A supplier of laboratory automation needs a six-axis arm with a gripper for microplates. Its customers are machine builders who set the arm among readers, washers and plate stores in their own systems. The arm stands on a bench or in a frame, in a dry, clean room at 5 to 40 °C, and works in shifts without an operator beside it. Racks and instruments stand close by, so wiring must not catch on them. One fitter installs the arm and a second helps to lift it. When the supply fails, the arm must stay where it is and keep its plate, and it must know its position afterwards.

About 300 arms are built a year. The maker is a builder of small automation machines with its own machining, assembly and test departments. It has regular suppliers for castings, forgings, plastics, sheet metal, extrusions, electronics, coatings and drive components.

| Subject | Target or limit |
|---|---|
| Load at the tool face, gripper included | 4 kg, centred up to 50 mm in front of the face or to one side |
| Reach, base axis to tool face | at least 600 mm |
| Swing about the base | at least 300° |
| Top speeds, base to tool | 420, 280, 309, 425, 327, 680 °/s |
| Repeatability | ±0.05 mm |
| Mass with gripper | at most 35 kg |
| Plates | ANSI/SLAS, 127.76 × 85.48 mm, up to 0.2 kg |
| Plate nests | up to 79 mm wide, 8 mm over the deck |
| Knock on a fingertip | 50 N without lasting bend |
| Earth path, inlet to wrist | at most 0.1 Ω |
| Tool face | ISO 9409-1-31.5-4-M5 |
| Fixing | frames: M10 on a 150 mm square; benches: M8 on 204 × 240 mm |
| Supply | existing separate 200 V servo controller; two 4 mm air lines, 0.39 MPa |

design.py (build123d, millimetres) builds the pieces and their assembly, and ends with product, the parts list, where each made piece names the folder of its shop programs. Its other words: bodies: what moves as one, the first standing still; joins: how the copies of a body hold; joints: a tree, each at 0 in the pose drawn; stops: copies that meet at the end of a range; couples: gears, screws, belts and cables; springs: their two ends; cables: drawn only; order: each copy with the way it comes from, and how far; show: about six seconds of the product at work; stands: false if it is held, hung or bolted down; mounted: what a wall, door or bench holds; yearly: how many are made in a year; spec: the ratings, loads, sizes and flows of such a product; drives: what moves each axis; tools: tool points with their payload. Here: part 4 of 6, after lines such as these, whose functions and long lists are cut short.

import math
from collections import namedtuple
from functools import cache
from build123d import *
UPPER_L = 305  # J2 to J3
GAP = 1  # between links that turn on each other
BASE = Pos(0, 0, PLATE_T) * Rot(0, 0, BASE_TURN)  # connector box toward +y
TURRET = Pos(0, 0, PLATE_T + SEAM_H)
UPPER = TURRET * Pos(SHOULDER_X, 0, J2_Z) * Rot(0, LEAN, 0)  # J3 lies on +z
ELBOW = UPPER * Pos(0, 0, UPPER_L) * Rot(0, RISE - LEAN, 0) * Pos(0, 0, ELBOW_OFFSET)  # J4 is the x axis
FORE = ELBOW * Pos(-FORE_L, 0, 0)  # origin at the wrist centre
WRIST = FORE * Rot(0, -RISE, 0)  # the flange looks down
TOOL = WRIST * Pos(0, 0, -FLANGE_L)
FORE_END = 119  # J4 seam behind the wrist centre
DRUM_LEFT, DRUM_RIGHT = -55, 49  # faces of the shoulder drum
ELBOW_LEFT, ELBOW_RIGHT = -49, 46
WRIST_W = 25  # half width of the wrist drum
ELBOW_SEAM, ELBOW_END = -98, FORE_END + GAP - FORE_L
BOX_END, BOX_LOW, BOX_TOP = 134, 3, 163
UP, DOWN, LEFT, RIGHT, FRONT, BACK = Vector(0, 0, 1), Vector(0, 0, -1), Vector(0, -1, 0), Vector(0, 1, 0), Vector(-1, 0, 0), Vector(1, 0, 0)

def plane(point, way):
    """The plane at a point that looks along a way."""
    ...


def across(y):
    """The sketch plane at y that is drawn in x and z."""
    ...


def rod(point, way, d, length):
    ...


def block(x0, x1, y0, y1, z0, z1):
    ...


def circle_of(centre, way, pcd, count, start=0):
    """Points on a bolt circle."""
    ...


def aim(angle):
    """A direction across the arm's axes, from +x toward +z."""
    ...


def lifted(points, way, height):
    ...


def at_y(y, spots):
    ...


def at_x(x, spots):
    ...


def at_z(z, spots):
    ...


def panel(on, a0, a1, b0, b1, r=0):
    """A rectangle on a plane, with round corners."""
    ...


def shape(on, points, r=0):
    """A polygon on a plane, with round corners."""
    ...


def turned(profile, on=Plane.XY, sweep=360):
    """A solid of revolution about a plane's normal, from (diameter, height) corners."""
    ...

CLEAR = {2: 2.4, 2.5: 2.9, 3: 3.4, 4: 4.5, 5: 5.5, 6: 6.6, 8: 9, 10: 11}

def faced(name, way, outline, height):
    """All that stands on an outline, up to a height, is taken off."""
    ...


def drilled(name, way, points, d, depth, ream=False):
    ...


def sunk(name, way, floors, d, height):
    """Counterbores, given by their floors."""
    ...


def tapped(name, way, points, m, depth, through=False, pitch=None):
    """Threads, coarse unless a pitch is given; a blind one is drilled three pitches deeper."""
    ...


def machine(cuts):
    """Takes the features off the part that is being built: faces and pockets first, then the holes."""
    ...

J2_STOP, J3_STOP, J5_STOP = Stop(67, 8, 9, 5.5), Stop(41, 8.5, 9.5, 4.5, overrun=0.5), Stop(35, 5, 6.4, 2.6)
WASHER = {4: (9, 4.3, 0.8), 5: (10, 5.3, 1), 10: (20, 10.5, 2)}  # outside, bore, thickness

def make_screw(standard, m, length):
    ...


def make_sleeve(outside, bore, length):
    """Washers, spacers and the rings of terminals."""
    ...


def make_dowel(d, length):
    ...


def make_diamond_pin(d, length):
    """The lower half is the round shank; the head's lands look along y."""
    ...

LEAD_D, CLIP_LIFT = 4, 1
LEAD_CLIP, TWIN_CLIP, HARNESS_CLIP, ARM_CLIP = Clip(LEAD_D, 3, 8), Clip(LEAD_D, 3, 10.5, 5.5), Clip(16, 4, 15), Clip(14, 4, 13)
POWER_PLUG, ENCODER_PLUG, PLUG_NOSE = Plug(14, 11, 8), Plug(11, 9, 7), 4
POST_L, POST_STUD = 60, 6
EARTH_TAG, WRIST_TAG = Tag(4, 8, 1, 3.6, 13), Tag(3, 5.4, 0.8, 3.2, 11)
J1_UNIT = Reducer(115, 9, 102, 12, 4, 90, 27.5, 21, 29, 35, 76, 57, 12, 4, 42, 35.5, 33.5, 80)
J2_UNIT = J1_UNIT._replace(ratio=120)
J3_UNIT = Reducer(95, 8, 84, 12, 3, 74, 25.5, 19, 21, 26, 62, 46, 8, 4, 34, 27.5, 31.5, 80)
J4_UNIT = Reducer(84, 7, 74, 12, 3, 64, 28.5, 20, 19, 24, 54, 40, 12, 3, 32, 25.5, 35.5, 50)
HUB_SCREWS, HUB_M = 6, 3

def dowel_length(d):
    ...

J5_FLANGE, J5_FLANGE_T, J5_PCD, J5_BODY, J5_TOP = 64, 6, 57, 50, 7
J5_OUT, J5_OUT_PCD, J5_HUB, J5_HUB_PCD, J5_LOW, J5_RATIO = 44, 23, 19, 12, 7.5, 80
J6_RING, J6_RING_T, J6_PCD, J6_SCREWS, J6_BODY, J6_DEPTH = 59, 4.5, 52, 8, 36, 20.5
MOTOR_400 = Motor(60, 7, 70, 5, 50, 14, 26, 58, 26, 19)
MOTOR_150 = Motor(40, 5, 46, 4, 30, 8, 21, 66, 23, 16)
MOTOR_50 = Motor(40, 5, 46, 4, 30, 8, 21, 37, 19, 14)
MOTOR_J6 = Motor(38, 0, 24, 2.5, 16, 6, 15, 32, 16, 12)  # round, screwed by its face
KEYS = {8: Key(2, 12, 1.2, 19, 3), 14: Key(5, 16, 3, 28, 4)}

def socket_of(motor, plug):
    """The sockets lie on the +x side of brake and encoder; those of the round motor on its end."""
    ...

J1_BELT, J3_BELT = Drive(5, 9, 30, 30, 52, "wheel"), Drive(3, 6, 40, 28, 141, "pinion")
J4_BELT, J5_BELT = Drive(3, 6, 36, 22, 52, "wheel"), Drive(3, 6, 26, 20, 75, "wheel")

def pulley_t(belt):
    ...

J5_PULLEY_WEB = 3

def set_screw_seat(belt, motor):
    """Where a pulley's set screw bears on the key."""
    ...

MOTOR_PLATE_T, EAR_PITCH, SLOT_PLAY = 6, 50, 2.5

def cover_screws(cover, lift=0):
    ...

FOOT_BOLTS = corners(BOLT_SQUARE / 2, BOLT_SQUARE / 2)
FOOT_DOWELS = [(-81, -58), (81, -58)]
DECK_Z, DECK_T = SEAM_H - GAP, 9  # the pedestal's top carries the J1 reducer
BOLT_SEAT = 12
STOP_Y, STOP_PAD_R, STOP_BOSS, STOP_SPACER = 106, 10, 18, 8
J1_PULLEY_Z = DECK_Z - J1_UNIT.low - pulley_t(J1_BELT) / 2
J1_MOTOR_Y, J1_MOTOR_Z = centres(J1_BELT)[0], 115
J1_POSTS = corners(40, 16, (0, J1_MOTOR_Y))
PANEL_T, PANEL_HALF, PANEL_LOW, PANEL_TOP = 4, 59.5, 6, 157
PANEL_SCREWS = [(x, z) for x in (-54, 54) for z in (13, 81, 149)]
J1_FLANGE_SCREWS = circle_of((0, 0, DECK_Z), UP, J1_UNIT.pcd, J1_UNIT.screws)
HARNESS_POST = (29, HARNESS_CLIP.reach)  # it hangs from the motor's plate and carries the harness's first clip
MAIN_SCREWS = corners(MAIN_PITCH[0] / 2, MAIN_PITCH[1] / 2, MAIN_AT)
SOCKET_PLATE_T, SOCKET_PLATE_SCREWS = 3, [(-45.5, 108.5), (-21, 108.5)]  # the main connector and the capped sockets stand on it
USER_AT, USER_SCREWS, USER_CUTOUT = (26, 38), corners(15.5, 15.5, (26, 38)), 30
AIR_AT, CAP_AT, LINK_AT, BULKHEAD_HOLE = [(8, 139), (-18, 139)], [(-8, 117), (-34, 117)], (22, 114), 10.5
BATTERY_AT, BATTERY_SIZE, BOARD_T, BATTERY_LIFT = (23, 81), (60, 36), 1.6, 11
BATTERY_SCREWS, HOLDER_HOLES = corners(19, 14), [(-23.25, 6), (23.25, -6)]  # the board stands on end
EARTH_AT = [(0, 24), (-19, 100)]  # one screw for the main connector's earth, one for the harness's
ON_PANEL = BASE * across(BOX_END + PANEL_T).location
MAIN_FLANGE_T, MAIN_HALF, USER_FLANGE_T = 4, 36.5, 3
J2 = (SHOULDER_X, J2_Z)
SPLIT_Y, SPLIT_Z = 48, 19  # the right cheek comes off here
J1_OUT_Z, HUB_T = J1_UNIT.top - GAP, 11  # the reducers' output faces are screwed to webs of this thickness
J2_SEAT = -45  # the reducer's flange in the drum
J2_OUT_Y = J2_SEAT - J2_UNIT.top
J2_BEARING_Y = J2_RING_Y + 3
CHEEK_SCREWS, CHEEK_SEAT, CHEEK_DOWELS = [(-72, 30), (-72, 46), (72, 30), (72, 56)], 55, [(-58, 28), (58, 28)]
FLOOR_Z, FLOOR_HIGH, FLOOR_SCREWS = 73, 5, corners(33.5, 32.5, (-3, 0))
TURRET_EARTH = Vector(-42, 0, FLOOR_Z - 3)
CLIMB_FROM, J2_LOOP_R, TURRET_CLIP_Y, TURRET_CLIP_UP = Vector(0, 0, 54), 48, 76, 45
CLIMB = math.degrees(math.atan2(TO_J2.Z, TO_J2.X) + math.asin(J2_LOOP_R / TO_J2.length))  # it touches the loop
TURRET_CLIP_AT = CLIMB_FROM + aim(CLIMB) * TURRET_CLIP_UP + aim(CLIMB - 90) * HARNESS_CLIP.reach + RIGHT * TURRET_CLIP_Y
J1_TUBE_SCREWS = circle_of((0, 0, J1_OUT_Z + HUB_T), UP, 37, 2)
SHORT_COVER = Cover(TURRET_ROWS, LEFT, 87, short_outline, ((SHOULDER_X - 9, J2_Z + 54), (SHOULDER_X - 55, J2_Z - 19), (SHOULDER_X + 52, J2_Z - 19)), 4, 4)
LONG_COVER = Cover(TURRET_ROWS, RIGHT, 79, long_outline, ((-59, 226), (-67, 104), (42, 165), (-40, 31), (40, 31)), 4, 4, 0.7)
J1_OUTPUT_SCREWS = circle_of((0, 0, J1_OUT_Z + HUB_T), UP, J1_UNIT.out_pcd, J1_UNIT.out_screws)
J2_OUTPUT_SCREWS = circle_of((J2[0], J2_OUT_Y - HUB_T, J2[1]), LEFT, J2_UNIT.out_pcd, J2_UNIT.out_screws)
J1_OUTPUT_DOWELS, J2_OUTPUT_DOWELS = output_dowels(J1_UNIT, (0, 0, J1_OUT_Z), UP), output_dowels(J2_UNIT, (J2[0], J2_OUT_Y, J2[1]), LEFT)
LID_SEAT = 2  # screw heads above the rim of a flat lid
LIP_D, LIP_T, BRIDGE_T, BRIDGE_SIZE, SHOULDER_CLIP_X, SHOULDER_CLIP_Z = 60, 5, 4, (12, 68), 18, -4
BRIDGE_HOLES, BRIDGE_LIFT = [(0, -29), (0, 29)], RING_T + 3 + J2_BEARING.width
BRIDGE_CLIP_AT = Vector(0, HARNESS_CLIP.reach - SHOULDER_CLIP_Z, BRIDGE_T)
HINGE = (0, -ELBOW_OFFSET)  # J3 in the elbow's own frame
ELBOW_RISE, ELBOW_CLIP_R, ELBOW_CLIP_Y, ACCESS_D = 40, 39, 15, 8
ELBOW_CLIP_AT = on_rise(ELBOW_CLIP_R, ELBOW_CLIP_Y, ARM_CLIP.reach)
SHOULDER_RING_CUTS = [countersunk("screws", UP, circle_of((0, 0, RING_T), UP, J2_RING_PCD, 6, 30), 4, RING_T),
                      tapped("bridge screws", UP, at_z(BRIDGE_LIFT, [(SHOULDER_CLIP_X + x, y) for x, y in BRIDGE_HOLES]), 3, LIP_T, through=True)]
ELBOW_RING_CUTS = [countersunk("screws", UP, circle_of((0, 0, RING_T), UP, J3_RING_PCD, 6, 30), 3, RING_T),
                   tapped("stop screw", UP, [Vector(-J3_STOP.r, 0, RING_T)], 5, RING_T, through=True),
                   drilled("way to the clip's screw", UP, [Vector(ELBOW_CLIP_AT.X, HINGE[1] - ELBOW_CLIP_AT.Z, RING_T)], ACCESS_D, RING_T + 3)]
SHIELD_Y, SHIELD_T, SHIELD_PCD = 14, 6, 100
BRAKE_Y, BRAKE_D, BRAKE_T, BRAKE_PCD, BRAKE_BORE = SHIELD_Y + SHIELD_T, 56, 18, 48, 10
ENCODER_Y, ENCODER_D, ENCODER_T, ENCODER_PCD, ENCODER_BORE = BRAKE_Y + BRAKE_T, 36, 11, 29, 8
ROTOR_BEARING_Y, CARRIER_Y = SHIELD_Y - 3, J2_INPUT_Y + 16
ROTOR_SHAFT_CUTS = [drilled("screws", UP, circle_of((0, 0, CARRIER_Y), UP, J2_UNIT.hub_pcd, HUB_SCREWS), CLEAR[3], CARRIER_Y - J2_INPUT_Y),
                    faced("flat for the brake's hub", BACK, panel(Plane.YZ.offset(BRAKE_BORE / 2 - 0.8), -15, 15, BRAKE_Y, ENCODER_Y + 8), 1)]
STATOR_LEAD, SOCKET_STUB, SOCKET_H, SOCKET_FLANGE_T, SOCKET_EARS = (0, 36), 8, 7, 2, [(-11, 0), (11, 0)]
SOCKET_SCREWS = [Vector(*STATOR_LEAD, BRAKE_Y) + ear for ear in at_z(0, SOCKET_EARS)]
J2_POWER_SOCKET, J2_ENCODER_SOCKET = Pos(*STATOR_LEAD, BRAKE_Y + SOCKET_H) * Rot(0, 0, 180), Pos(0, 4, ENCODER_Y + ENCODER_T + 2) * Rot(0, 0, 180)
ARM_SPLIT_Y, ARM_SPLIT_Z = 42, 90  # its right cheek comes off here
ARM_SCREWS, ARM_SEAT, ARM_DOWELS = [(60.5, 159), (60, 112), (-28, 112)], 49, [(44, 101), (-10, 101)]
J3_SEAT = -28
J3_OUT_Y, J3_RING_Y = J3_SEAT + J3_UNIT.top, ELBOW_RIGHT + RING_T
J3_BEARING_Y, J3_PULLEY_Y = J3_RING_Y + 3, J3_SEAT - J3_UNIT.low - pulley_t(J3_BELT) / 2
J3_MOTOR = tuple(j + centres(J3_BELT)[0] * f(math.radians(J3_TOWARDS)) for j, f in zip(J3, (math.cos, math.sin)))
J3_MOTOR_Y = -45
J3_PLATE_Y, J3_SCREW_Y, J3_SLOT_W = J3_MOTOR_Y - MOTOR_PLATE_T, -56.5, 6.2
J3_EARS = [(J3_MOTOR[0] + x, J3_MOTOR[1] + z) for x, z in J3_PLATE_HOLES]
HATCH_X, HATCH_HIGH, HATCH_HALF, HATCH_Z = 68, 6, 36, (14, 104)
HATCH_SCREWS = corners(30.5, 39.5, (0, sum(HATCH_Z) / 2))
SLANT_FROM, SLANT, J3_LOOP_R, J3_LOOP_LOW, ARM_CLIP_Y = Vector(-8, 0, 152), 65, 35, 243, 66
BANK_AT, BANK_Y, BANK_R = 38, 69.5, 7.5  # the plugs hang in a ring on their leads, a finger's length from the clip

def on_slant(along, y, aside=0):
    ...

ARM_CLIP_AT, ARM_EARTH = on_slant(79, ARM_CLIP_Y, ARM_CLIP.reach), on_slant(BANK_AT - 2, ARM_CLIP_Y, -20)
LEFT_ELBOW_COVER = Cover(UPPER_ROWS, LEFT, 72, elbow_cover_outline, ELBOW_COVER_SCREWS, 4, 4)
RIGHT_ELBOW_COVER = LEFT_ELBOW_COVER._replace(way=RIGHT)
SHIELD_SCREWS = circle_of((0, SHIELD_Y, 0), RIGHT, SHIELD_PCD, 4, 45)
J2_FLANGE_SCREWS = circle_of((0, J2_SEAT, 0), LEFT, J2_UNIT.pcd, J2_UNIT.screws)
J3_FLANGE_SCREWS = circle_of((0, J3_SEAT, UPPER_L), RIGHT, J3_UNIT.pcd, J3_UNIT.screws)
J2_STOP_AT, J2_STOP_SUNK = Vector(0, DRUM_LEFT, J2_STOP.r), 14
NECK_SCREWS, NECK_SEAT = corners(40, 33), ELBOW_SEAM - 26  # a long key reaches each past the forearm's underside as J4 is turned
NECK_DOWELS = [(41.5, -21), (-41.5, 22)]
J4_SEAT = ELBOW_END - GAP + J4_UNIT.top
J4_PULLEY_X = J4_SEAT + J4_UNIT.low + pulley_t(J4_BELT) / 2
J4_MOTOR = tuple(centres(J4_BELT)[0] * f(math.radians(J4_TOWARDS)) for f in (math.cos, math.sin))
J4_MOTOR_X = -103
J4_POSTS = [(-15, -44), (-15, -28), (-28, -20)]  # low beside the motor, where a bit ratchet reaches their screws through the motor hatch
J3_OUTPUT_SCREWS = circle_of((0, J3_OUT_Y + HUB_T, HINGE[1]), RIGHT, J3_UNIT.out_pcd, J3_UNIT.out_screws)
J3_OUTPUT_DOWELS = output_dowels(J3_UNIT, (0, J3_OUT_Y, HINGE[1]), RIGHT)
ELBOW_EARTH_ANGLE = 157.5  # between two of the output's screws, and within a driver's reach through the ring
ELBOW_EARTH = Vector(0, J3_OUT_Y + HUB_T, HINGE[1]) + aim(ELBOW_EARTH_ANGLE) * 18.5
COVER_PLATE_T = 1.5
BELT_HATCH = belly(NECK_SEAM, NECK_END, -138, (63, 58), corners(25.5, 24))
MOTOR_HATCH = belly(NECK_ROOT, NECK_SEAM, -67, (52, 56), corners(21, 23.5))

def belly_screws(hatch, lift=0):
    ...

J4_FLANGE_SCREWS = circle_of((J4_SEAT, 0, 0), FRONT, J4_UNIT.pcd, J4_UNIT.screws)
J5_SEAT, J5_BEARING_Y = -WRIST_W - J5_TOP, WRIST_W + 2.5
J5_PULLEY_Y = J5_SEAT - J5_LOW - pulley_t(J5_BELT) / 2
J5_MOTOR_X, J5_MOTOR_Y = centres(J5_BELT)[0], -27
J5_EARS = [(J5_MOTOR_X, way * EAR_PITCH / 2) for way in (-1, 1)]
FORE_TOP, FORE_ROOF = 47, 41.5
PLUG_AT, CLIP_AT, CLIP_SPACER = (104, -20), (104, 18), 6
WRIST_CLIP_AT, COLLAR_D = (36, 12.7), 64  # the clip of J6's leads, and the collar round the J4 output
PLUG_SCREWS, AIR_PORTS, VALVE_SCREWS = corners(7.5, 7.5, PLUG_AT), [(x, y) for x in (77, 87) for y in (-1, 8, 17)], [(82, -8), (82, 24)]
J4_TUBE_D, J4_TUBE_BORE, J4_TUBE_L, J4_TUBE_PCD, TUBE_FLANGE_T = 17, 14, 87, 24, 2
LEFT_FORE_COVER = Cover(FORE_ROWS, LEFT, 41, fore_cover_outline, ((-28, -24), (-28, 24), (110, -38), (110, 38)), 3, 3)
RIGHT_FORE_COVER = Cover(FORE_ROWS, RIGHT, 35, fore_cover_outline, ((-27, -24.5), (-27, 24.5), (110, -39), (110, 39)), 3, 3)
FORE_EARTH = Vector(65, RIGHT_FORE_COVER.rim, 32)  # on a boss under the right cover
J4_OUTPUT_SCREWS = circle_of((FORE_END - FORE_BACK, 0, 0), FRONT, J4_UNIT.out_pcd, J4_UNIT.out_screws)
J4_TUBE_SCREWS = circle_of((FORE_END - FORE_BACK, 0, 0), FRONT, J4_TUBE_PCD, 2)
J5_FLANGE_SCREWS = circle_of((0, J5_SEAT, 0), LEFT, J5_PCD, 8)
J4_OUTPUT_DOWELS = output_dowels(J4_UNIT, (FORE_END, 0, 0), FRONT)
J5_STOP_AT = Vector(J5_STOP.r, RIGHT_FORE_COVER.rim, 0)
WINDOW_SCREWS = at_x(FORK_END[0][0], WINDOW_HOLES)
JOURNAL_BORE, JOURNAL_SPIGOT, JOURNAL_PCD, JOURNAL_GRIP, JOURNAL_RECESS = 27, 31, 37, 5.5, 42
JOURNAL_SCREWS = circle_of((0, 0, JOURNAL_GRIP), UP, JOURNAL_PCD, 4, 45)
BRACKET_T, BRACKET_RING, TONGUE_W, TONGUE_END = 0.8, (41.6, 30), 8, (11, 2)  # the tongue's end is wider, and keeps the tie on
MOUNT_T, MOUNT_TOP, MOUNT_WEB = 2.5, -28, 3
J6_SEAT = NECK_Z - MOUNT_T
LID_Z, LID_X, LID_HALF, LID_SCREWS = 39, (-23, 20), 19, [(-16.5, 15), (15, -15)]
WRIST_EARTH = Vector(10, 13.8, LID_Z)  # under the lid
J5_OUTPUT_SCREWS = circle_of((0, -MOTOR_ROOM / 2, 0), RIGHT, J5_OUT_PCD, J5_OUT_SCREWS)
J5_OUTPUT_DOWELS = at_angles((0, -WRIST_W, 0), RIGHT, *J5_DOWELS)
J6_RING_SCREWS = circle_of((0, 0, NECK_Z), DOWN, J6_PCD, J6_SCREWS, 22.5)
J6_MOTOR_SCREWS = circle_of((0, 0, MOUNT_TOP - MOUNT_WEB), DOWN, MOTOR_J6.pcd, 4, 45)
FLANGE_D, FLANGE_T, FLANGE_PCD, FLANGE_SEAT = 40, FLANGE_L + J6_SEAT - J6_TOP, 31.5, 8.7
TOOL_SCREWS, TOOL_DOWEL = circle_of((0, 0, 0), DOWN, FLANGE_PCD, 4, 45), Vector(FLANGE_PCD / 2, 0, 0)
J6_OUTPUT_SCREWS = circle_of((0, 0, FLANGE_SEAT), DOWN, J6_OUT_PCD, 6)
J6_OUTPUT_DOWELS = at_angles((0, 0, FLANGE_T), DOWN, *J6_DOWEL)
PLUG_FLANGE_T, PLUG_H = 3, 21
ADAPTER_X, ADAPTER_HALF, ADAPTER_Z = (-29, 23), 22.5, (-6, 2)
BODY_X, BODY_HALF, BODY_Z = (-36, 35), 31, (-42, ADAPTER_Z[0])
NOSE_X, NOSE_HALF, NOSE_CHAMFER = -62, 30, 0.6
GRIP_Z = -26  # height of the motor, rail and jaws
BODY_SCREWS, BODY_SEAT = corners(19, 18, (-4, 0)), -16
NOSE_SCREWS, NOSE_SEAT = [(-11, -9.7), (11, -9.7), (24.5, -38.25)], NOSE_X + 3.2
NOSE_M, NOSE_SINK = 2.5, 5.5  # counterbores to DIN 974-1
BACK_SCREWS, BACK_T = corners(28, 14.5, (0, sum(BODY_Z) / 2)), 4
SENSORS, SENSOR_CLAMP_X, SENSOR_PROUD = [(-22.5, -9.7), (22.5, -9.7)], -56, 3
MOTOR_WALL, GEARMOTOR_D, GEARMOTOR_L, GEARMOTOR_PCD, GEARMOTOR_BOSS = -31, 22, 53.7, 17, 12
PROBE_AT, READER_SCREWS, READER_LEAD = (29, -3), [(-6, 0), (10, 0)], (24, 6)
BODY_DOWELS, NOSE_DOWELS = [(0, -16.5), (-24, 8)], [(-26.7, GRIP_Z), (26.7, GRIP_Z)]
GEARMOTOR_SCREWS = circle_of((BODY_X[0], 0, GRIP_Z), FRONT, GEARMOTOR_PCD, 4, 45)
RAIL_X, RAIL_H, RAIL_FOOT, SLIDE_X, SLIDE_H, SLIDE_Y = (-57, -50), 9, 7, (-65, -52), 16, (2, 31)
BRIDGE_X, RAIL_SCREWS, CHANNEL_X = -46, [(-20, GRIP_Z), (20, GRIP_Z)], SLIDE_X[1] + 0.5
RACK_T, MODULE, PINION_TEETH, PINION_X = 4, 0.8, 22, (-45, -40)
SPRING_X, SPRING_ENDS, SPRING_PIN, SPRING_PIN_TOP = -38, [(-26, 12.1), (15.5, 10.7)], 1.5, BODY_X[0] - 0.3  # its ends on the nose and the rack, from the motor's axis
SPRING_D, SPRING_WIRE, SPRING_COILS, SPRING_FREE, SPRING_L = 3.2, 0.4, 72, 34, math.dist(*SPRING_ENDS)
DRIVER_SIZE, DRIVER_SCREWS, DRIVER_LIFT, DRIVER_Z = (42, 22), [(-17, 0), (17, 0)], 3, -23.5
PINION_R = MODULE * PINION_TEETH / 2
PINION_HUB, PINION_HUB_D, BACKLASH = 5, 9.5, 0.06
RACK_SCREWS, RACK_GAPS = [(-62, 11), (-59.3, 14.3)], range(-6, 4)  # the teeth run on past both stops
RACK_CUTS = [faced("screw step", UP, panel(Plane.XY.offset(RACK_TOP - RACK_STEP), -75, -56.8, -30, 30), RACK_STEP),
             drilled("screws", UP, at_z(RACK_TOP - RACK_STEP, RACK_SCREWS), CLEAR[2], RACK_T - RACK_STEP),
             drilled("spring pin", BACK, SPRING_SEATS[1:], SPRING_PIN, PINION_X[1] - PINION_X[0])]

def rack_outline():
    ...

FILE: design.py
def make_rack():
    pitch, flank = math.pi * MODULE, math.tan(math.radians(20))
    width = lambda h: (pitch / 2 + BACKLASH) / 2 - h * flank
    with BuildPart() as rack:
        extrude(rack_outline(), amount=RACK_T)
        with BuildSketch(Plane.YZ.offset(-70)):
            with Locations(*[(k * pitch, PINION_R) for k in RACK_GAPS]):
                Polygon(*[(way * width(h), h) for way, h in ((-1, -1.2 * MODULE), (1, -1.2 * MODULE), (1, 1.25 * MODULE), (-1, 1.25 * MODULE))], align=None)
        extrude(amount=40, mode=Mode.SUBTRACT)
        machine(RACK_CUTS)
    return rack.part


JAW_SCREWS = [(16, 0), (26, 0)]


def make_rail():
    foot, head = RAIL_FOOT / 2, RAIL_H / 2
    with BuildPart() as rail:
        extrude(shape(across(NOSE_HALF), [(RAIL_X[1], -foot), (RAIL_X[1], foot), (-54, foot), (-55, head), (RAIL_X[0], head), (RAIL_X[0], -head), (-55, -head), (-54, -foot)]), amount=2 * NOSE_HALF, dir=LEFT)
        add([rod((RAIL_X[1], y, 0), FRONT, 2.5, 5) for y, _ in RAIL_SCREWS], mode=Mode.SUBTRACT)
    return rail.part


def make_slide():
    r, play = RAIL_H / 2 + 0.03, 0.03
    with BuildPart() as slide:
        add(block(*SLIDE_X, *SLIDE_Y, -SLIDE_H / 2, SLIDE_H / 2))
        extrude(shape(across(40), [(-50, -3.5 - play), (-50, 3.5 + play), (-54 + play, 3.5 + play), (-55 + play, r), (RAIL_X[0] - play, r), (RAIL_X[0] - play, -r), (-55 + play, -r), (-54 + play, -3.5 - play)]),
                amount=50, dir=LEFT, mode=Mode.SUBTRACT)
        add([rod((SLIDE_X[0], y, 0), BACK, 4, 6) for y, _ in JAW_SCREWS] + [rod((x, y, SLIDE_H / 2), DOWN, 2, 4) for x, y in RACK_SCREWS], mode=Mode.SUBTRACT)
    return slide.part


JAW_X, JAW_Y, JAW_HALF, JAW_LOW, JAW_SEAT = (-76, SLIDE_X[0]), (3.5, 38.5), 7, -18, -71.5
FINGER_X, FINGER_T, FINGER_SCREWS = sum(JAW_X) / 2, 6.5, (0, -13)
FLAG_AT, JAW_CHAMFER = (-71.5, 22), 1


def jaw_outline(side):
    inner, outer = JAW_Y
    points = [(inner + 1.5, JAW_HALF), (inner, JAW_HALF - 1.5), (inner, 1.5 - JAW_HALF), (inner + 1.5, -JAW_HALF), (28, -JAW_HALF), (28, JAW_LOW), (outer, JAW_LOW), (outer, JAW_HALF)]
    with BuildSketch(Plane.YZ.offset(JAW_X[0])) as outline:
        Polygon(*[(side * y, z) for y, z in points[::side]], align=None)
        fillet([v for v in outline.vertices() if abs(v.X) == 28 and v.Y == -JAW_HALF], 3.2)
    return outline.sketch.face()


def jaw_cuts(side):
    seats = at_x(JAW_SEAT, [(side * y, z) for y, z in JAW_SCREWS])
    return [sunk("slide screws", FRONT, seats, 8, JAW_SEAT - JAW_X[0]), drilled("slide screws", FRONT, seats, CLEAR[4], JAW_X[1] - JAW_SEAT),
            tapped("finger screws", RIGHT * side, at_y(side * JAW_Y[1], [(FINGER_X, z) for z in FINGER_SCREWS]), 3, 4.5),
            tapped("flag screw", UP, [Vector(FLAG_AT[0], side * FLAG_AT[1], JAW_HALF)], 2, 3.9)]


def make_jaw(side):
    with BuildPart() as jaw:
        extrude(jaw_outline(side), amount=JAW_X[1] - JAW_X[0], dir=BACK)
        chamfer(jaw.faces().sort_by(Axis.X)[0].edges(), JAW_CHAMFER)
        machine(jaw_cuts(side))
    return jaw.part


def make_right_jaw():
    return make_jaw(1)


def make_left_jaw():
    return make_jaw(-1)


TIP_X, TIP_L, TIP_TOP, FINGER_SINK = -141, 22, -23, 1.8
FINGER_CUTS = [*[sunk("screws", way, at_y(way.Y * (FINGER_T / 2 - FINGER_SINK), [(FINGER_X, z) for z in FINGER_SCREWS]), 6.2, FINGER_SINK) for way in (LEFT, RIGHT)],
               drilled("screws", LEFT, at_y(FINGER_SINK - FINGER_T / 2, [(FINGER_X, z) for z in FINGER_SCREWS]), CLEAR[3], FINGER_T - 2 * FINGER_SINK),
               drilled("tip screw", UP, [Vector(TIP_X, 0, TIP_TOP + 3)], CLEAR[2], 3)]


def finger_outline():
    """Cranked down, so that the tips reach under the gripper's body."""
    front, back = JAW_X
    with BuildSketch(across(FINGER_T / 2)) as outline:
        Polygon((back, 6), (front, 6), (front, -12.5), (-119, -14.5), (-128, TIP_TOP + 3), (TIP_X - 8, TIP_TOP + 3), (TIP_X - 8, TIP_TOP), (-126, TIP_TOP), (-117, JAW_LOW), (back, JAW_LOW), align=None)
        fillet([v for v in outline.vertices() if (v.X, v.Y) in ((front, -12.5), (-119, -14.5), (-128, TIP_TOP + 3), (-117, JAW_LOW))], 3.2)
    return outline.sketch.face()


def make_finger():
    with BuildPart() as finger:
        extrude(finger_outline(), amount=FINGER_T, dir=LEFT)
        machine(FINGER_CUTS)
    return finger.part


# A tip's rubber pad bears on the long side of an ANSI/SLAS microplate (127.76 x 85.48), and its ledge lies under the skirt; open, the ledges stand 94 apart.
# Plates are taken from nests that are under 79 wide at the tips and stand 8 over the deck, which the probe then clears.
TIP_H, TIP_LEDGE, LEDGE_T, LEDGE_CHAMFER, PAD_T = 8, 2.5, 1.5, 1, 1
TIP_WALL = PAD_T - FINGER_T / 2
TIP_CUTS = [faced("wall and ledge", LEFT, panel(across(TIP_WALL), -20, 20, LEDGE_T - TIP_H, 20), PAD_T + TIP_LEDGE + 1), tapped("screw", UP, [Vector(0, 0, 0)], 2, 4)]


def tip_outline():
    """Seen from its end."""
    edge = -FINGER_T / 2 - TIP_LEDGE
    return shape(Plane.YZ.offset(-TIP_L / 2), [(FINGER_T / 2, -TIP_H), (FINGER_T / 2, 0), (edge, 0), (edge, LEDGE_CHAMFER - TIP_H), (edge + 2 * LEDGE_CHAMFER, -TIP_H)])


def make_finger_tip():
    with BuildPart() as tip:
        extrude(tip_outline(), amount=TIP_L, dir=BACK)
        machine(TIP_CUTS)
    return tip.part


def make_tip_pad():
    with BuildPart() as rubber:
        extrude(panel(across(TIP_WALL), -TIP_L / 2, TIP_L / 2, LEDGE_T - TIP_H, -0.5), amount=PAD_T, dir=LEFT)
    return rubber.part


FLAG_T, FLAG_FOOT, FLAG_BLADE, FLAG_BACK, FLAG_H = 0.8, (-3.5, 2.5, 3.5), (-5.5, -1.5), 5.9, 12  # the foot's front, back and right edge; the blade's edges


def make_flag():
    """Its blade passes 0.6 from a sensor in the nose, and stands to the left of its screw on both jaws. So the right sensor
    reports a plate in the grip, the left one jaws shut on nothing, and with both off at the end of a stroke the jaws are open."""
    with BuildPart() as flag:
        with BuildSketch(across(FLAG_BLADE[1])) as side:
            Polygon((FLAG_FOOT[0], 0), (FLAG_BACK, 0), (FLAG_BACK, FLAG_H), (FLAG_BACK - FLAG_T, FLAG_H), (FLAG_BACK - FLAG_T, FLAG_T), (FLAG_FOOT[0], FLAG_T), align=None)
            fillet([v for v in side.vertices() if v.X > FLAG_BACK - 0.1 and v.Y < 0.1], 2 * FLAG_T)
            fillet([v for v in side.vertices() if abs(v.X - FLAG_BACK + FLAG_T) < 0.01 and abs(v.Y - FLAG_T) < 0.01], FLAG_T)
        extrude(amount=FLAG_BLADE[1] - FLAG_BLADE[0])
        extrude(panel(Plane.XY, *FLAG_FOOT[:2], FLAG_BLADE[0], FLAG_FOOT[2]), amount=FLAG_T)
        Hole(CLEAR[2] / 2)
    return flag.part


def make_closing_spring():
    return make_sleeve(SPRING_D, SPRING_D - 2 * SPRING_WIRE, SPRING_L)


def make_jaw_sensor():
    with BuildPart() as sensor:
        add(turned([(0, -10), (5, -10), (5, 0), (7, 0), (7, SENSOR_PROUD), (0, SENSOR_PROUD)]))
        add(block(-0.4, 0.4, -2.5, 2.5, SENSOR_PROUD - 0.4, SENSOR_PROUD), mode=Mode.SUBTRACT)
    return sensor.part


def make_probe():
    with BuildPart() as probe:
        add(turned([(0, -4), (6, -4), (6, 0), (7, 0), (7, 10), (6, 10), (6, 14), (7.5, 14), (7.5, 19), (5, 21), (0, 21)]))
    return probe.part


READER_LUG = 2


def make_reader():
    """The code reader's head; its screws pass two lugs."""
    with BuildPart() as reader:
        add(block(-9.5, 13.5, -9, 9, 0, READER_LUG))
        extrude(shape(across(9), [(-3, 0), (7, 0), (7, 9), (-1, 9), (-3, 5)]), amount=18, dir=LEFT)
        with Locations(*READER_SCREWS):
            Hole(CLEAR[2.5] / 2)
    return reader.part


# ---------------------------------------------------------------- where the pieces sit
def on(frame, point, way=UP, turn=0):
    """The place of a piece whose z looks along a way, at a point of a link's frame."""
    return frame * plane(point, way).location * Rot(0, 0, turn)


def world(frame, point):
    return list((frame * Pos(point)).position)


def heading(frame, way):
    return list((frame * Pos(way)).position - frame.position)


# The reducers' fixed and turning parts, the planes of the belts, the motors and their pulleys
J1_CASE, J1_OUTPUT = on(BASE, (0, 0, DECK_Z)), on(TURRET, (0, 0, -GAP))
J1_WHEEL = on(BASE, (0, 0, J1_PULLEY_Z))
J1_PINION, J1_DRIVE = (on(BASE, (0, J1_MOTOR_Y, z), UP, 90) for z in (J1_PULLEY_Z, J1_MOTOR_Z))  # a motor's sockets and key lie on its +x
J2_CASE, J2_OUTPUT, J2_DRIVE = on(UPPER, (0, J2_SEAT, 0), LEFT), on(TURRET, (J2[0], J2_SEAT, J2[1]), LEFT), on(UPPER, (0, 0, 0), RIGHT)
J3_CASE, J3_OUTPUT, J3_WHEEL = on(UPPER, (0, J3_SEAT, UPPER_L), RIGHT), on(ELBOW, (0, J3_SEAT, HINGE[1]), RIGHT), on(UPPER, (0, J3_PULLEY_Y, UPPER_L), RIGHT)
J3_PINION, J3_DRIVE = (on(UPPER, (J3_MOTOR[0], y, J3_MOTOR[1]), LEFT, -90) for y in (J3_PULLEY_Y, J3_MOTOR_Y))
J4_CASE, J4_WHEEL = on(ELBOW, (J4_SEAT, 0, 0), FRONT), on(ELBOW, (J4_PULLEY_X, 0, 0), FRONT)
J4_PINION, J4_DRIVE = (on(ELBOW, (x, *J4_MOTOR), FRONT, -90) for x in (J4_PULLEY_X, J4_MOTOR_X))
J5_CASE, J5_OUTPUT, J5_WHEEL = on(FORE, (0, J5_SEAT, 0), RIGHT), on(WRIST, (0, J5_SEAT, 0), RIGHT), on(FORE, (0, J5_PULLEY_Y, 0), RIGHT)
J5_PINION, J5_DRIVE = (on(FORE, (J5_MOTOR_X, y, 0), LEFT, -90) for y in (J5_PULLEY_Y, J5_MOTOR_Y))
J6_CASE, J6_DRIVE = on(WRIST, (0, 0, J6_SEAT), DOWN), on(WRIST, (0, 0, MOUNT_TOP), DOWN)
J2_SUPPORT, J3_SUPPORT = on(UPPER, (0, J2_BEARING_Y, 0), RIGHT), on(UPPER, (0, J3_BEARING_Y, UPPER_L), RIGHT)
J5_SUPPORT, ROTOR_SUPPORT = on(FORE, (0, J5_BEARING_Y, 0), RIGHT), J2_DRIVE * Pos(0, 0, ROTOR_BEARING_Y)
SHOULDER_FACE, ELBOW_FACE, WRIST_FACE = on(UPPER, (0, DRUM_RIGHT, 0), RIGHT), on(ELBOW, (0, ELBOW_RIGHT, HINGE[1]), RIGHT), on(WRIST, (0, WRIST_W, 0), RIGHT)
# The power and the encoder socket of each axis
SOCKETS = {axis: (drive * socket_of(motor, POWER_PLUG), drive * socket_of(motor, ENCODER_PLUG)) for axis, motor, drive in (
    ("J1", MOTOR_400, J1_DRIVE), ("J3", MOTOR_150, J3_DRIVE), ("J4", MOTOR_50, J4_DRIVE), ("J5", MOTOR_50, J5_DRIVE), ("J6", MOTOR_J6, J6_DRIVE))}
SOCKETS["J2"] = (J2_DRIVE * J2_POWER_SOCKET, J2_DRIVE * J2_ENCODER_SOCKET)
AXES = sorted(SOCKETS)
ON_SOCKET_PLATE = ON_PANEL * Pos(0, 0, -SOCKET_PLATE_T)
HARNESS_FOOT = on(BASE, (*HARNESS_POST, J1_MOTOR_Z), DOWN, 90)
BULKHEADS = [*AIR_AT, *CAP_AT, LINK_AT]
BATTERY = ON_PANEL * Pos(*BATTERY_AT, PANEL_T + BATTERY_LIFT) * Rot(0, 0, 90)
GRIP, GEARMOTOR, PINION = TOOL * Pos(0, 0, GRIP_Z), on(TOOL, (MOTOR_WALL, 0, GRIP_Z), FRONT, 90), on(TOOL, (PINION_X[1], 0, GRIP_Z), FRONT, 90)
GRIPPER_BACK, DRIVER = on(TOOL, (BODY_X[1], 0, 0), BACK), on(TOOL, (BODY_X[1] - DRIVER_LIFT, 0, DRIVER_Z), FRONT, 180)
FINGER_Y, HALF_TURN = JAW_Y[1] + FINGER_T / 2, Rot(180, 0, 0)
BRIDGE, BRACKET = SHOULDER_FACE * Pos(SHOULDER_CLIP_X, 0, BRIDGE_LIFT), WRIST_FACE * Pos(0, 0, JOURNAL_GRIP)
# Behind the main connector, two in-line connectors part the harness from the panel: their heights and their lines, from below
BASE_INLINE_AT, ROW_PITCH = (-42, 76), 5
BASE_ROWS = {40: ["user", *[f"{axis} encoder" for axis in AXES[1:]]], 75: [f"{axis} power" for axis in AXES[1:]]}
BASE_SIGNALS, BASE_POWER = [on(BASE, (*BASE_INLINE_AT, z), LEFT) for z in BASE_ROWS]
# Under the right elbow cover, five slim ones part it from the forearm's harness
BANK = UPPER * Plane(on_slant(BANK_AT, BANK_Y), x_dir=LEFT, z_dir=aim(SLANT)).location
BANK_ANGLES = {"J5 encoder": 0, "J6 encoder": 72, "J5 power": -72, "J6 power": 144, "user": -144}
SLIM_INLINES = {line: BANK * Rot(0, 0, angle) * Pos(BANK_R, 0, 0) for line, angle in BANK_ANGLES.items()}
BANK_AXES = AXES[4:]

# The earth screw of each link: its seat, and the ways that the barrels of its terminals point. The wire comes in by the lower one and goes on by the upper.
Earth = namedtuple("Earth", "body frame seat way towards tag", defaults=[EARTH_TAG])
EARTHS = {
    "Inlet": Earth("base", ON_PANEL, Vector(*EARTH_AT[0], PANEL_T), UP, [RIGHT]),
    "Panel": Earth("base", ON_PANEL, Vector(*EARTH_AT[1], PANEL_T), UP, [FRONT]),
    "Turret": Earth("turret", TURRET, TURRET_EARTH, UP, [BACK.rotate(Axis.Z, turn) for turn in (-20, 20)]),
    "Arm": Earth("upper arm", UPPER, ARM_EARTH, RIGHT, [-aim(SLANT), aim(SLANT - 15)]),
    "Elbow": Earth("elbow", ELBOW, ELBOW_EARTH, RIGHT, [aim(ELBOW_EARTH_ANGLE + turn) for turn in (-20, 20)]),
    "Forearm": Earth("forearm", FORE, FORE_EARTH, RIGHT, [BACK, aim(200)]),
    "Wrist": Earth("wrist", WRIST, WRIST_EARTH, UP, [FRONT.rotate(Axis.Z, 15)], WRIST_TAG),
}
TAGS = [(link, k) for link, earth in EARTHS.items() if earth.tag is EARTH_TAG for k in range(len(earth.towards))]


def tag_place(link, k=0):
    _, frame, seat, way, towards, tag = EARTHS[link]
    return frame * Plane(seat + way * k * tag.thick, x_dir=towards[k].cross(way), z_dir=way).location


# Each row of dowels: diameter, the body and the piece that it is pressed into, and its middles in a frame. A diamond pin also has the point that it clocks its piece about
Dowels = namedtuple("Dowels", "d body into frame middles way about", defaults=[None])


def dowel_pair(name, d, body, into, frame, middles, way):
    """A round dowel and a diamond pin."""
    return {f"{name} dowel": Dowels(d, body, into, frame, middles[:1], way), f"{name} diamond pin": Dowels(d, body, into, frame, middles[1:], way, middles[0])}


DOWELS = {
    **dowel_pair("Foot", 6, "base", "Adapter plate", BASE, at_z(0, FOOT_DOWELS), UP),
    "J1 output dowel": Dowels(J1_UNIT.out_m, "turret", "J1 reducer output", TURRET, J1_OUTPUT_DOWELS, UP, UP * J1_OUT_Z),
    "J2 output dowel": Dowels(J2_UNIT.out_m, "turret", "J2 reducer output", TURRET, J2_OUTPUT_DOWELS, LEFT, Vector(J2[0], J2_OUT_Y, J2[1])),
    **dowel_pair("Turret", 4, "turret", "Turret", TURRET, at_y(SPLIT_Y, CHEEK_DOWELS), RIGHT),
    "J2 stop pin": Dowels(J2_STOP.d, "upper arm", "Upper arm", UPPER, [J2_STOP_AT + RIGHT * (J2_STOP_SUNK - dowel_length(J2_STOP.d) / 2)], LEFT),
    **dowel_pair("Arm", 4, "upper arm", "Upper arm", UPPER, at_y(ARM_SPLIT_Y, ARM_DOWELS), RIGHT),
    "J3 output dowel": Dowels(J3_UNIT.out_m, "elbow", "J3 reducer output", ELBOW, J3_OUTPUT_DOWELS, RIGHT, Vector(0, J3_OUT_Y, HINGE[1])),
    **dowel_pair("Neck", 4, "elbow", "Elbow housing", ELBOW, at_x(ELBOW_SEAM, NECK_DOWELS), FRONT),
    "J4 output dowel": Dowels(J4_UNIT.out_m, "forearm", "J4 reducer output", FORE, J4_OUTPUT_DOWELS, FRONT, BACK * FORE_END),
    "J5 stop pin": Dowels(J5_STOP.d, "forearm", "Forearm", FORE, [J5_STOP_AT + LEFT * dowel_length(J5_STOP.d) / 2], RIGHT),
    "J5 output dowel": Dowels(3, "wrist", "J5 reducer output", WRIST, J5_OUTPUT_DOWELS, RIGHT, LEFT * WRIST_W),
    "J6 output dowel": Dowels(3, "hand", "J6 reducer output", TOOL, J6_OUTPUT_DOWELS, DOWN, UP * FLANGE_T),
    "Tool dowel": Dowels(5, "hand", "Gripper adapter", TOOL, [TOOL_DOWEL], UP, Vector()),
    **dowel_pair("Gripper", 3, "hand", "Gripper adapter", TOOL, at_z(ADAPTER_Z[0], BODY_DOWELS), DOWN),
    **dowel_pair("Nose", 2.5, "hand", "Gripper body", TOOL, at_x(BODY_X[0], NOSE_DOWELS), FRONT),
    **{name: Dowels(SPRING_PIN, body, into, GRIP, at_x(SPRING_PIN_TOP - dowel_length(SPRING_PIN) / 2, [end]), BACK)
       for name, body, into, end in (("Nose spring pin", "hand", "Gripper nose", SPRING_ENDS[0]), ("Rack spring pin", "right jaw", "Rack", SPRING_ENDS[1]))},
}


def dowels(name):
    d, _, _, frame, middles, way, about = DOWELS[name]
    length = dowel_length(d)
    if about is None:
        return [on(frame, p - way * length / 2, way) * make_dowel(d, length) for p in middles]
    return [frame * Plane(p - way * length / 2, x_dir=p - about, z_dir=way).location * make_diamond_pin(d, length) for p in middles]


# Each row of screws: standard, thread, length, the body that it moves with, and the seats of the heads in a frame
Screws = namedtuple("Screws", "standard m length body frame seats way")
SOCKET, DOME, SUNK, SET = "ISO4762", "ISO7380", "ISO10642", "ISO4026"

def hub_screws(belt, unit, length, body, wheel):
    return Screws(SOCKET, HUB_M, length, body, wheel, circle_of((0, 0, -pulley_t(belt) / 2), UP, unit.hub_pcd, HUB_SCREWS), DOWN)


def motor_screws(motor, length, body, drive):
    return Screws(SOCKET, motor.m, length, body, drive, circle_of((0, 0, -motor.flange), UP, motor.pcd, 4, 45), DOWN)


def set_screw(belt, motor, body, pinion):
    m = KEYS[motor.shaft].m
    return Screws(SET, m, m + 1, body, pinion, [set_screw_seat(belt, motor) + BACK * (m + 1)], BACK)


def washered(m, length, body, frame, spots, way):
    return Screws(SOCKET, m, length, body, frame, lifted(spots, way, WASHER[m][2]), way)


def screws_of(cover, length, body, frame):
    return Screws(DOME, cover.m, length, body, frame, cover_screws(cover, cover.seat), cover.way)


def earth_screw(link, length):
    body, frame, seat, way, towards, tag = EARTHS[link]
    return Screws(DOME, tag.m, length, body, frame, [seat + way * len(towards) * tag.thick], way)


def hatch_screws(hatch):
    return Screws(DOME, 3, 6, "elbow", ELBOW, belly_screws(hatch, COVER_PLATE_T), hatch.way)


def jaw_screws(side, name, body):
    rack = GRIP if side > 0 else GRIP * HALF_TURN
    return {f"{name} rack screw": Screws(SOCKET, 2, 5, body, rack, RACK_CUTS[1].where, UP),
            f"{name} jaw screw": Screws(SOCKET, 4, 12, body, GRIP, jaw_cuts(side)[1].where, FRONT),
            f"{name} finger screw": Screws(DOME, 3, 8, body, GRIP, at_y(side * (JAW_Y[1] + FINGER_T - FINGER_SINK), [(FINGER_X, z) for z in FINGER_SCREWS]), RIGHT * side),
            f"{name} tip screw": Screws(SOCKET, 2, 6, body, GRIP, [Vector(TIP_X, side * FINGER_Y, TIP_TOP + 3)], UP),
            f"{name} sensor screw": Screws(SOCKET, 2.5, 6, "hand", TOOL, at_y(side * (NOSE_HALF + 1), [(SENSOR_CLAMP_X, SENSORS[0][1])]), RIGHT * side),
            f"{name} flag screw": Screws(SOCKET, 2, 4, body, GRIP, [Vector(FLAG_AT[0], side * FLAG_AT[1], JAW_HALF + FLAG_T)], UP)}


SCREWS = {
    "Foot bolt": washered(10, 25, "base", BASE, at_z(BOLT_SEAT, FOOT_BOLTS), UP),
    "Stop bolt": Screws(SOCKET, 8, 25, "base", BASE, [Vector(0, STOP_Y, DECK_Z + STOP_SPACER)], UP),
    "J1 reducer screw": Screws(SOCKET, 4, 16, "base", BASE, lifted(J1_FLANGE_SCREWS, UP, J1_UNIT.thick), UP),
    "J1 pulley screw": hub_screws(J1_BELT, J1_UNIT, 16, "J1 input", J1_WHEEL),
    "J1 motor screw": motor_screws(MOTOR_400, 12, "base", J1_DRIVE),
    "J1 set screw": set_screw(J1_BELT, MOTOR_400, "J1 rotor", J1_PINION),
    "J1 plate screw": washered(5, 20, "base", BASE, at_z(J1_MOTOR_Z, J1_POSTS), DOWN),
    "Base clip screw": Screws(DOME, 4, 6, "base", HARNESS_FOOT, [UP * (POST_L + CLIP_LIFT)], UP),
    "Panel screw": Screws(DOME, 4, 10, "base", ON_PANEL, at_z(0, PANEL_SCREWS), DOWN),
    "Main connector screw": Screws(DOME, 4, 12, "base", ON_SOCKET_PLATE, at_z(-MAIN_FLANGE_T, MAIN_SCREWS), DOWN),
    "Socket plate screw": Screws(DOME, 3, 6, "base", ON_SOCKET_PLATE, at_z(0, SOCKET_PLATE_SCREWS), DOWN),
    "User connector screw": Screws(DOME, 3, 6, "base", ON_PANEL, at_z(-USER_FLANGE_T, USER_SCREWS), DOWN),
    "Battery board screw": Screws(SOCKET, 3, 16, "base", BATTERY, at_z(BOARD_T, BATTERY_SCREWS), UP),
    "Earth screw": Screws(DOME, 4, 5, "base", ON_PANEL, at_z(PANEL_T + EARTH_TAG.thick + WASHER[4][2], EARTH_AT), UP),
    "Turret clip screw": Screws(DOME, 4, 8, "turret", TURRET, [TURRET_CLIP_AT + RIGHT * CLIP_LIFT], RIGHT),
    **{f"{link} earth screw": earth_screw(link, length) for link, length in (("Turret", 8), ("Arm", 8), ("Elbow", 8), ("Forearm", 8), ("Wrist", 6))},
    "J1 output screw": Screws(SOCKET, 4, 16, "turret", TURRET, J1_OUTPUT_SCREWS, UP),
    "J1 tube screw": Screws(SOCKET, 3, 8, "turret", TURRET, lifted(J1_TUBE_SCREWS, UP, 3), UP),
    "Floor cover screw": Screws(DOME, 3, 8, "turret", TURRET, at_z(FLOOR_Z + LID_SEAT, FLOOR_SCREWS), UP),
    "J2 output screw": Screws(SOCKET, 4, 16, "turret", TURRET, J2_OUTPUT_SCREWS, LEFT),
    "Turret cheek screw": Screws(SOCKET, 5, 16, "turret", TURRET, at_y(CHEEK_SEAT, CHEEK_SCREWS), RIGHT),
    "Short cover screw": screws_of(SHORT_COVER, 10, "turret", TURRET),
    "Long cover screw": screws_of(LONG_COVER, 10, "turret", TURRET),
    "J2 reducer screw": Screws(SOCKET, 4, 16, "upper arm", UPPER, lifted(J2_FLANGE_SCREWS, LEFT, J2_UNIT.thick), LEFT),
    "Rotor shaft screw": Screws(SOCKET, 3, 20, "J2 rotor", J2_DRIVE, ROTOR_SHAFT_CUTS[0].where, UP),
    "End shield screw": Screws(SOCKET, 4, 12, "upper arm", UPPER, lifted(SHIELD_SCREWS, RIGHT, SHIELD_T), RIGHT),
    "Brake screw": Screws(SOCKET, 3, 25, "upper arm", J2_DRIVE, circle_of((0, 0, ENCODER_Y), UP, BRAKE_PCD, 3), UP),
    "Encoder screw": Screws(SOCKET, 2.5, 16, "upper arm", J2_DRIVE, circle_of((0, 0, ENCODER_Y + ENCODER_T), UP, ENCODER_PCD, 2, 90), UP),
    "Shoulder ring screw": Screws(SUNK, 4, 12, "upper arm", SHOULDER_FACE, SHOULDER_RING_CUTS[0].where, UP),
    "Socket screw": Screws(SOCKET, 2.5, 8, "upper arm", J2_DRIVE, lifted(SOCKET_SCREWS, UP, SOCKET_FLANGE_T), UP),
    "Bridge screw": Screws(DOME, 3, 8, "upper arm", BRIDGE, at_z(BRIDGE_T, BRIDGE_HOLES), UP),
    "Shoulder clip screw": Screws(DOME, 4, 6, "upper arm", BRIDGE, [BRIDGE_CLIP_AT + UP * CLIP_LIFT], UP),
    "J3 reducer screw": Screws(SOCKET, 3, 16, "upper arm", UPPER, lifted(J3_FLANGE_SCREWS, RIGHT, J3_UNIT.thick), RIGHT),
    "J3 pulley screw": hub_screws(J3_BELT, J3_UNIT, 12, "J3 input", J3_WHEEL),
    "J3 motor screw": motor_screws(MOTOR_150, 10, "upper arm", J3_DRIVE),
    "J3 set screw": set_screw(J3_BELT, MOTOR_150, "J3 rotor", J3_PINION),
    "J3 plate screw": washered(5, 12, "upper arm", UPPER, at_y(J3_SCREW_Y, J3_EARS), LEFT),
    "Arm cheek screw": Screws(SOCKET, 5, 16, "upper arm", UPPER, at_y(ARM_SEAT, ARM_SCREWS), RIGHT),
    "Left elbow cover screw": screws_of(LEFT_ELBOW_COVER, 10, "upper arm", UPPER),
    "Right elbow cover screw": screws_of(RIGHT_ELBOW_COVER, 10, "upper arm", UPPER),
    "Arm clip screw": Screws(DOME, 4, 8, "upper arm", UPPER, [ARM_CLIP_AT + RIGHT * CLIP_LIFT], RIGHT),
    "Hatch screw": Screws(DOME, 3, 8, "upper arm", UPPER, at_x(HATCH_X + LID_SEAT, HATCH_SCREWS), BACK),
    "J3 output screw": Screws(SOCKET, 4, 16, "elbow", ELBOW, J3_OUTPUT_SCREWS, RIGHT),
    "Elbow ring screw": Screws(SUNK, 3, 10, "elbow", ELBOW_FACE, ELBOW_RING_CUTS[0].where, UP),
    "J3 stop screw": Screws(SOCKET, 5, 8, "elbow", ELBOW_FACE, ELBOW_RING_CUTS[1].where, UP),
    "Elbow clip screw": Screws(DOME, 4, 8, "elbow", ELBOW, [ELBOW_CLIP_AT + RIGHT * CLIP_LIFT], RIGHT),
    "Neck screw": Screws(SOCKET, 4, 35, "elbow", ELBOW, at_x(NECK_SEAT, NECK_SCREWS), FRONT),
    "J4 reducer screw": Screws(SOCKET, 3, 16, "elbow", ELBOW, lifted(J4_FLANGE_SCREWS, FRONT, J4_UNIT.thick), FRONT),
    "J4 pulley screw": hub_screws(J4_BELT, J4_UNIT, 12, "J4 input", J4_WHEEL),
    "J4 motor screw": motor_screws(MOTOR_50, 10, "elbow", J4_DRIVE),
    "J4 set screw": set_screw(J4_BELT, MOTOR_50, "J4 rotor", J4_PINION),
    "J4 plate screw": washered(4, 16, "elbow", ELBOW, at_x(J4_MOTOR_X, J4_POSTS), BACK),
    "Belt hatch screw": hatch_screws(BELT_HATCH),
    "Motor hatch screw": hatch_screws(MOTOR_HATCH),
    "J4 output screw": Screws(SOCKET, 3, 12, "forearm", FORE, J4_OUTPUT_SCREWS, FRONT),
    "J4 tube screw": Screws(DOME, 2.5, 6, "forearm", FORE, lifted(J4_TUBE_SCREWS, FRONT, TUBE_FLANGE_T), FRONT),
    "Window screw": Screws(DOME, 3, 6, "forearm", FORE, lifted(WINDOW_SCREWS, FRONT, COVER_PLATE_T), FRONT),
    "Valve screw": Screws(DOME, 3, 10, "forearm", FORE, at_z(FORE_TOP, VALVE_SCREWS), UP),
    "User plug screw": Screws(SOCKET, 2.5, 8, "forearm", FORE, at_z(FORE_TOP + PLUG_FLANGE_T, PLUG_SCREWS), UP),
    "Lead clip screw": Screws(DOME, 3, 12, "forearm", FORE, at_z(FORE_TOP + CLIP_SPACER + CLIP_LIFT, [CLIP_AT]), UP),
    "Wrist clip screw": Screws(DOME, 3, 6, "forearm", FORE, at_y(RIGHT_FORE_COVER.rim + CLIP_LIFT, [WRIST_CLIP_AT]), RIGHT),
    "J5 reducer screw": Screws(SOCKET, 3, 12, "forearm", FORE, lifted(J5_FLANGE_SCREWS, LEFT, J5_FLANGE_T), LEFT),
    "J5 pulley screw": Screws(SOCKET, 2.5, 6, "J5 input", J5_WHEEL, circle_of((0, 0, pulley_t(J5_BELT) / 2 - J5_PULLEY_WEB), UP, J5_HUB_PCD, 3), DOWN),
    "J5 motor screw": motor_screws(MOTOR_50, 10, "forearm", J5_DRIVE),
    "J5 set screw": set_screw(J5_BELT, MOTOR_50, "J5 rotor", J5_PINION),
    "J5 plate screw": washered(4, 16, "forearm", FORE, at_y(J5_MOTOR_Y - MOTOR_PLATE_T, J5_EARS), LEFT),
    "Journal screw": Screws(SOCKET, 2.5, 12, "wrist", WRIST_FACE, lifted(JOURNAL_SCREWS, UP, BRACKET_T), UP),
    "Left forearm cover screw": screws_of(LEFT_FORE_COVER, 8, "forearm", FORE),
    "Right forearm cover screw": screws_of(RIGHT_FORE_COVER, 8, "forearm", FORE),
    "J5 output screw": Screws(SUNK, 3, 10, "wrist", WRIST, J5_OUTPUT_SCREWS, RIGHT),
    "J6 motor screw": Screws(SOCKET, 2.5, 6, "wrist", WRIST, J6_MOTOR_SCREWS, DOWN),
    "J6 reducer screw": Screws(SOCKET, 3, 12, "wrist", WRIST, lifted(J6_RING_SCREWS, DOWN, MOUNT_T + J6_RING_T), DOWN),
    "Wrist lid screw": Screws(DOME, 2.5, 6, "wrist", WRIST, at_z(LID_Z + LID_SEAT, LID_SCREWS), UP),
    "J6 output screw": Screws(SOCKET, 2.5, 8, "hand", TOOL, J6_OUTPUT_SCREWS, DOWN),
    "Tool screw": Screws(SUNK, 5, 12, "hand", TOOL, lifted(TOOL_SCREWS, UP, ADAPTER_Z[0]), DOWN),
    "Gripper screw": Screws(SOCKET, 3, 16, "hand", TOOL, at_z(BODY_SEAT, BODY_SCREWS), DOWN),
    "Gearmotor screw": Screws(SOCKET, 2.5, 8, "hand", TOOL, GEARMOTOR_SCREWS, FRONT),
    "Pinion set screw": Screws(SET, 2, 3, "pinion", PINION, [Vector(4.5, 0, -PINION_HUB / 2)], BACK),
    "Rail screw": Screws(SOCKET, 2.5, 8, "hand", TOOL, at_x(BRIDGE_X, RAIL_SCREWS), BACK),
    "Nose screw": Screws(SOCKET, NOSE_M, 30, "hand", TOOL, at_x(NOSE_SEAT, NOSE_SCREWS), FRONT),
    "Driver board screw": Screws(SOCKET, 2.5, 8, "hand", DRIVER, at_z(BOARD_T, DRIVER_SCREWS), UP),
    "Gripper back screw": Screws(DOME, 2.5, 8, "hand", GRIPPER_BACK, at_z(BACK_T, BACK_SCREWS), UP),
    "Reader screw": Screws(SOCKET, 2.5, 6, "hand", TOOL, at_z(BODY_Z[0] - READER_LUG, READER_SCREWS), DOWN),
    **jaw_screws(1, "Right", "right jaw"), **jaw_screws(-1, "Left", "left jaw"),
}


def screws(name):
    standard, m, length, _, frame, seats, way = SCREWS[name]
    return [on(frame, seat, way) * make_screw(standard, m, length) for seat in seats]


def washers(name):
    s = SCREWS[name]
    return [on(s.frame, seat, -s.way) * make_sleeve(*WASHER[s.m]) for seat in s.seats]


# ---------------------------------------------------------------- cables inside the arm
CABLE_D, BEND = 4, 3.4  # the bends' radius in diameters
# A power lead has six ETFE cores: three phases, earth and the brake's pair; 0.5 mm2 to J1 and J2, 0.25 to J3, 0.14 to the wrist.
# An encoder lead is screened, with pairs for data, 5 V and the cell; the motor's temperature comes with its data.
LINES = {"J1 power": 4.5, "J2 power": 4.5, **{f"{axis} power": CABLE_D for axis in AXES[2:]}, **{f"{axis} encoder": 3 for axis in AXES},
         "user": CABLE_D, "valve air": CABLE_D, "port air": CABLE_D, "earth": 2.4}
FRAMES = {"base": BASE, "turret": TURRET, "upper arm": UPPER, "elbow": ELBOW, "forearm": FORE, "wrist": WRIST, "hand": TOOL}


def via(body, *points):
    """Corners of a cable's way, in a link's frame."""
    return [(body, Vector(world(FRAMES[body], point))) for point in points]


def strand(corners, side, u, v):
    """One cable of a bundle, u and v beside its middle line."""
    ways = [(b - a).normalized() for (_, a), (_, b) in zip(corners, corners[1:])]
    across = (side - ways[0] * side.dot(ways[0])).normalized()
    shift, out = across * u + ways[0].cross(across) * v, []
    for (body, point), before, after in zip(corners, [ways[0], *ways], [*ways, ways[-1]]):
        mitre = shift - before * (shift.dot(before + after) / before.dot(before + after))
        shift = mitre - after * mitre.dot(after)
        out.append((body, point + mitre))
    return out


def rounded(corners, d):
    """Points and directions along a way whose corners are bent."""
    ways = [(b - a).normalized() for (_, a), (_, b) in zip(corners, corners[1:])]
    spots = [(*corners[0], ways[0])]
    for (body, point), before, after in zip(corners[1:], ways, ways[1:]):
        half = math.radians(before.get_angle(after)) / 2
        reach = max(BEND * d * math.tan(half), 2)
        middle = [(body, point + (after - before).normalized() * reach * math.tan(half / 2), (before + after).normalized())] * (half > 0.45)
        spots += [(body, point - before * reach, before), *middle, (body, point + after * reach, after)]
    return [*spots, (*corners[-1], ways[-1])]


def cable(corners, d=CABLE_D, finish="black rubber", spots=None):
    return {"d": d, "finish": finish, "through": [[body, list(point), list(way)] for body, point, way in spots or rounded(corners, d)]}


def packed(d, rim, core):
    """Where the lines of a round bundle lie: side by side along its rim, and in a ring in its middle."""
    spots = {}
    for lines in (rim, core):
        widths = [LINES[line] for line in lines]
        for k, line in enumerate(lines):
            turn = 2 * math.pi * (sum(widths[:k]) + widths[k] / 2) / sum(widths)
            r = (d - widths[k]) / 2 if lines is rim else widths[k] / 2 / math.sin(math.pi / len(lines)) if len(lines) > 1 else 0
            spots[line] = (r * math.cos(turn), r * math.sin(turn))
    return spots


def flat(upper, lower):
    """Where the lines of a flat bundle lie, in two rows."""
    return {line: ((k - (len(lines) - 1) / 2) * LINES[line], way * LINES[line] / 2) for lines, way in ((upper, 1), (lower, -1)) for k, line in enumerate(lines)}


PANEL_BACK = BOX_END + PANEL_T - 12  # where the connectors' pins end
MAIN_BACK = PANEL_BACK + SOCKET_PLATE_T
RED_WIRE, BLACK_WIRE = "red plastic", "black plastic"
JACKETS = {"power": "orange rubber", "encoder": "green rubber", "user": "grey rubber", "air": "blue plastic", "earth": "green and yellow plastic"}
ENCODER_LEADS = [f"{axis} encoder" for axis in AXES]


def middle(clip, seat):
    """How high a bundle lies in a clip."""
    return seat + CLIP_LIFT + clip.d / 2


def arc_corners(centre, r, start, end, count):
    """The corners of a polygon round an arc, which a bundle follows from one tangent to the other."""
    step = (end - start) / count
    return [Vector(centre) + aim(start + (k + 0.5) * step) * r / math.cos(math.radians(step / 2)) for k in range(count)]


RUN_Z, CLIMB_Y, BRIDGE_Y = J1_MOTOR_Z - middle(HARNESS_CLIP, POST_L), middle(HARNESS_CLIP, TURRET_CLIP_Y), middle(HARNESS_CLIP, DRUM_RIGHT + BRIDGE_LIFT + BRIDGE_T)
J3_LOOP_Y, BUNDLE_Y = middle(ARM_CLIP, ARM_CLIP_Y), middle(ARM_CLIP, ELBOW_CLIP_Y)

LOOP_Y, LOOP_Z = middle(TWIN_CLIP, RIGHT_FORE_COVER.rim), WRIST_CLIP_AT[1] + TWIN_CLIP.reach
# The harness's runs: the corners of the middle line, the side from which the lines' places count, and these places
Run = namedtuple("Run", "corners side spots")
# A service loop in the pedestal's front lets the panel come out; from the clip there it rises through J1, and goes round J2 to the bridge
FOOT_RUN = Run(via("base", (-47, 8, RUN_Z + 6), (-53, -50, RUN_Z), (55, -48, RUN_Z), (58, 0, RUN_Z), (0, 0, RUN_Z))
               + via("turret", CLIMB_FROM, CLIMB_FROM + RIGHT * CLIMB_Y, *arc_corners((J2[0], CLIMB_Y, J2[1]), J2_LOOP_R, CLIMB + 90, 12, 5))
               + via("upper arm", (J2_LOOP_R, BRIDGE_Y, 28), (J2_LOOP_R + 2, BRIDGE_Y, SHOULDER_CLIP_Z), (-7, BRIDGE_Y, SHOULDER_CLIP_Z), (-7, BRIDGE_Y - 20, SHOULDER_CLIP_Z + 20)), UP,
               packed(HARNESS_CLIP.d, ["J2 power", "earth", "J3 power", "J5 power", "J4 power", "J6 power", "user", "port air", "valve air"], ENCODER_LEADS[1:2] + ENCODER_LEADS[:1:-1]))
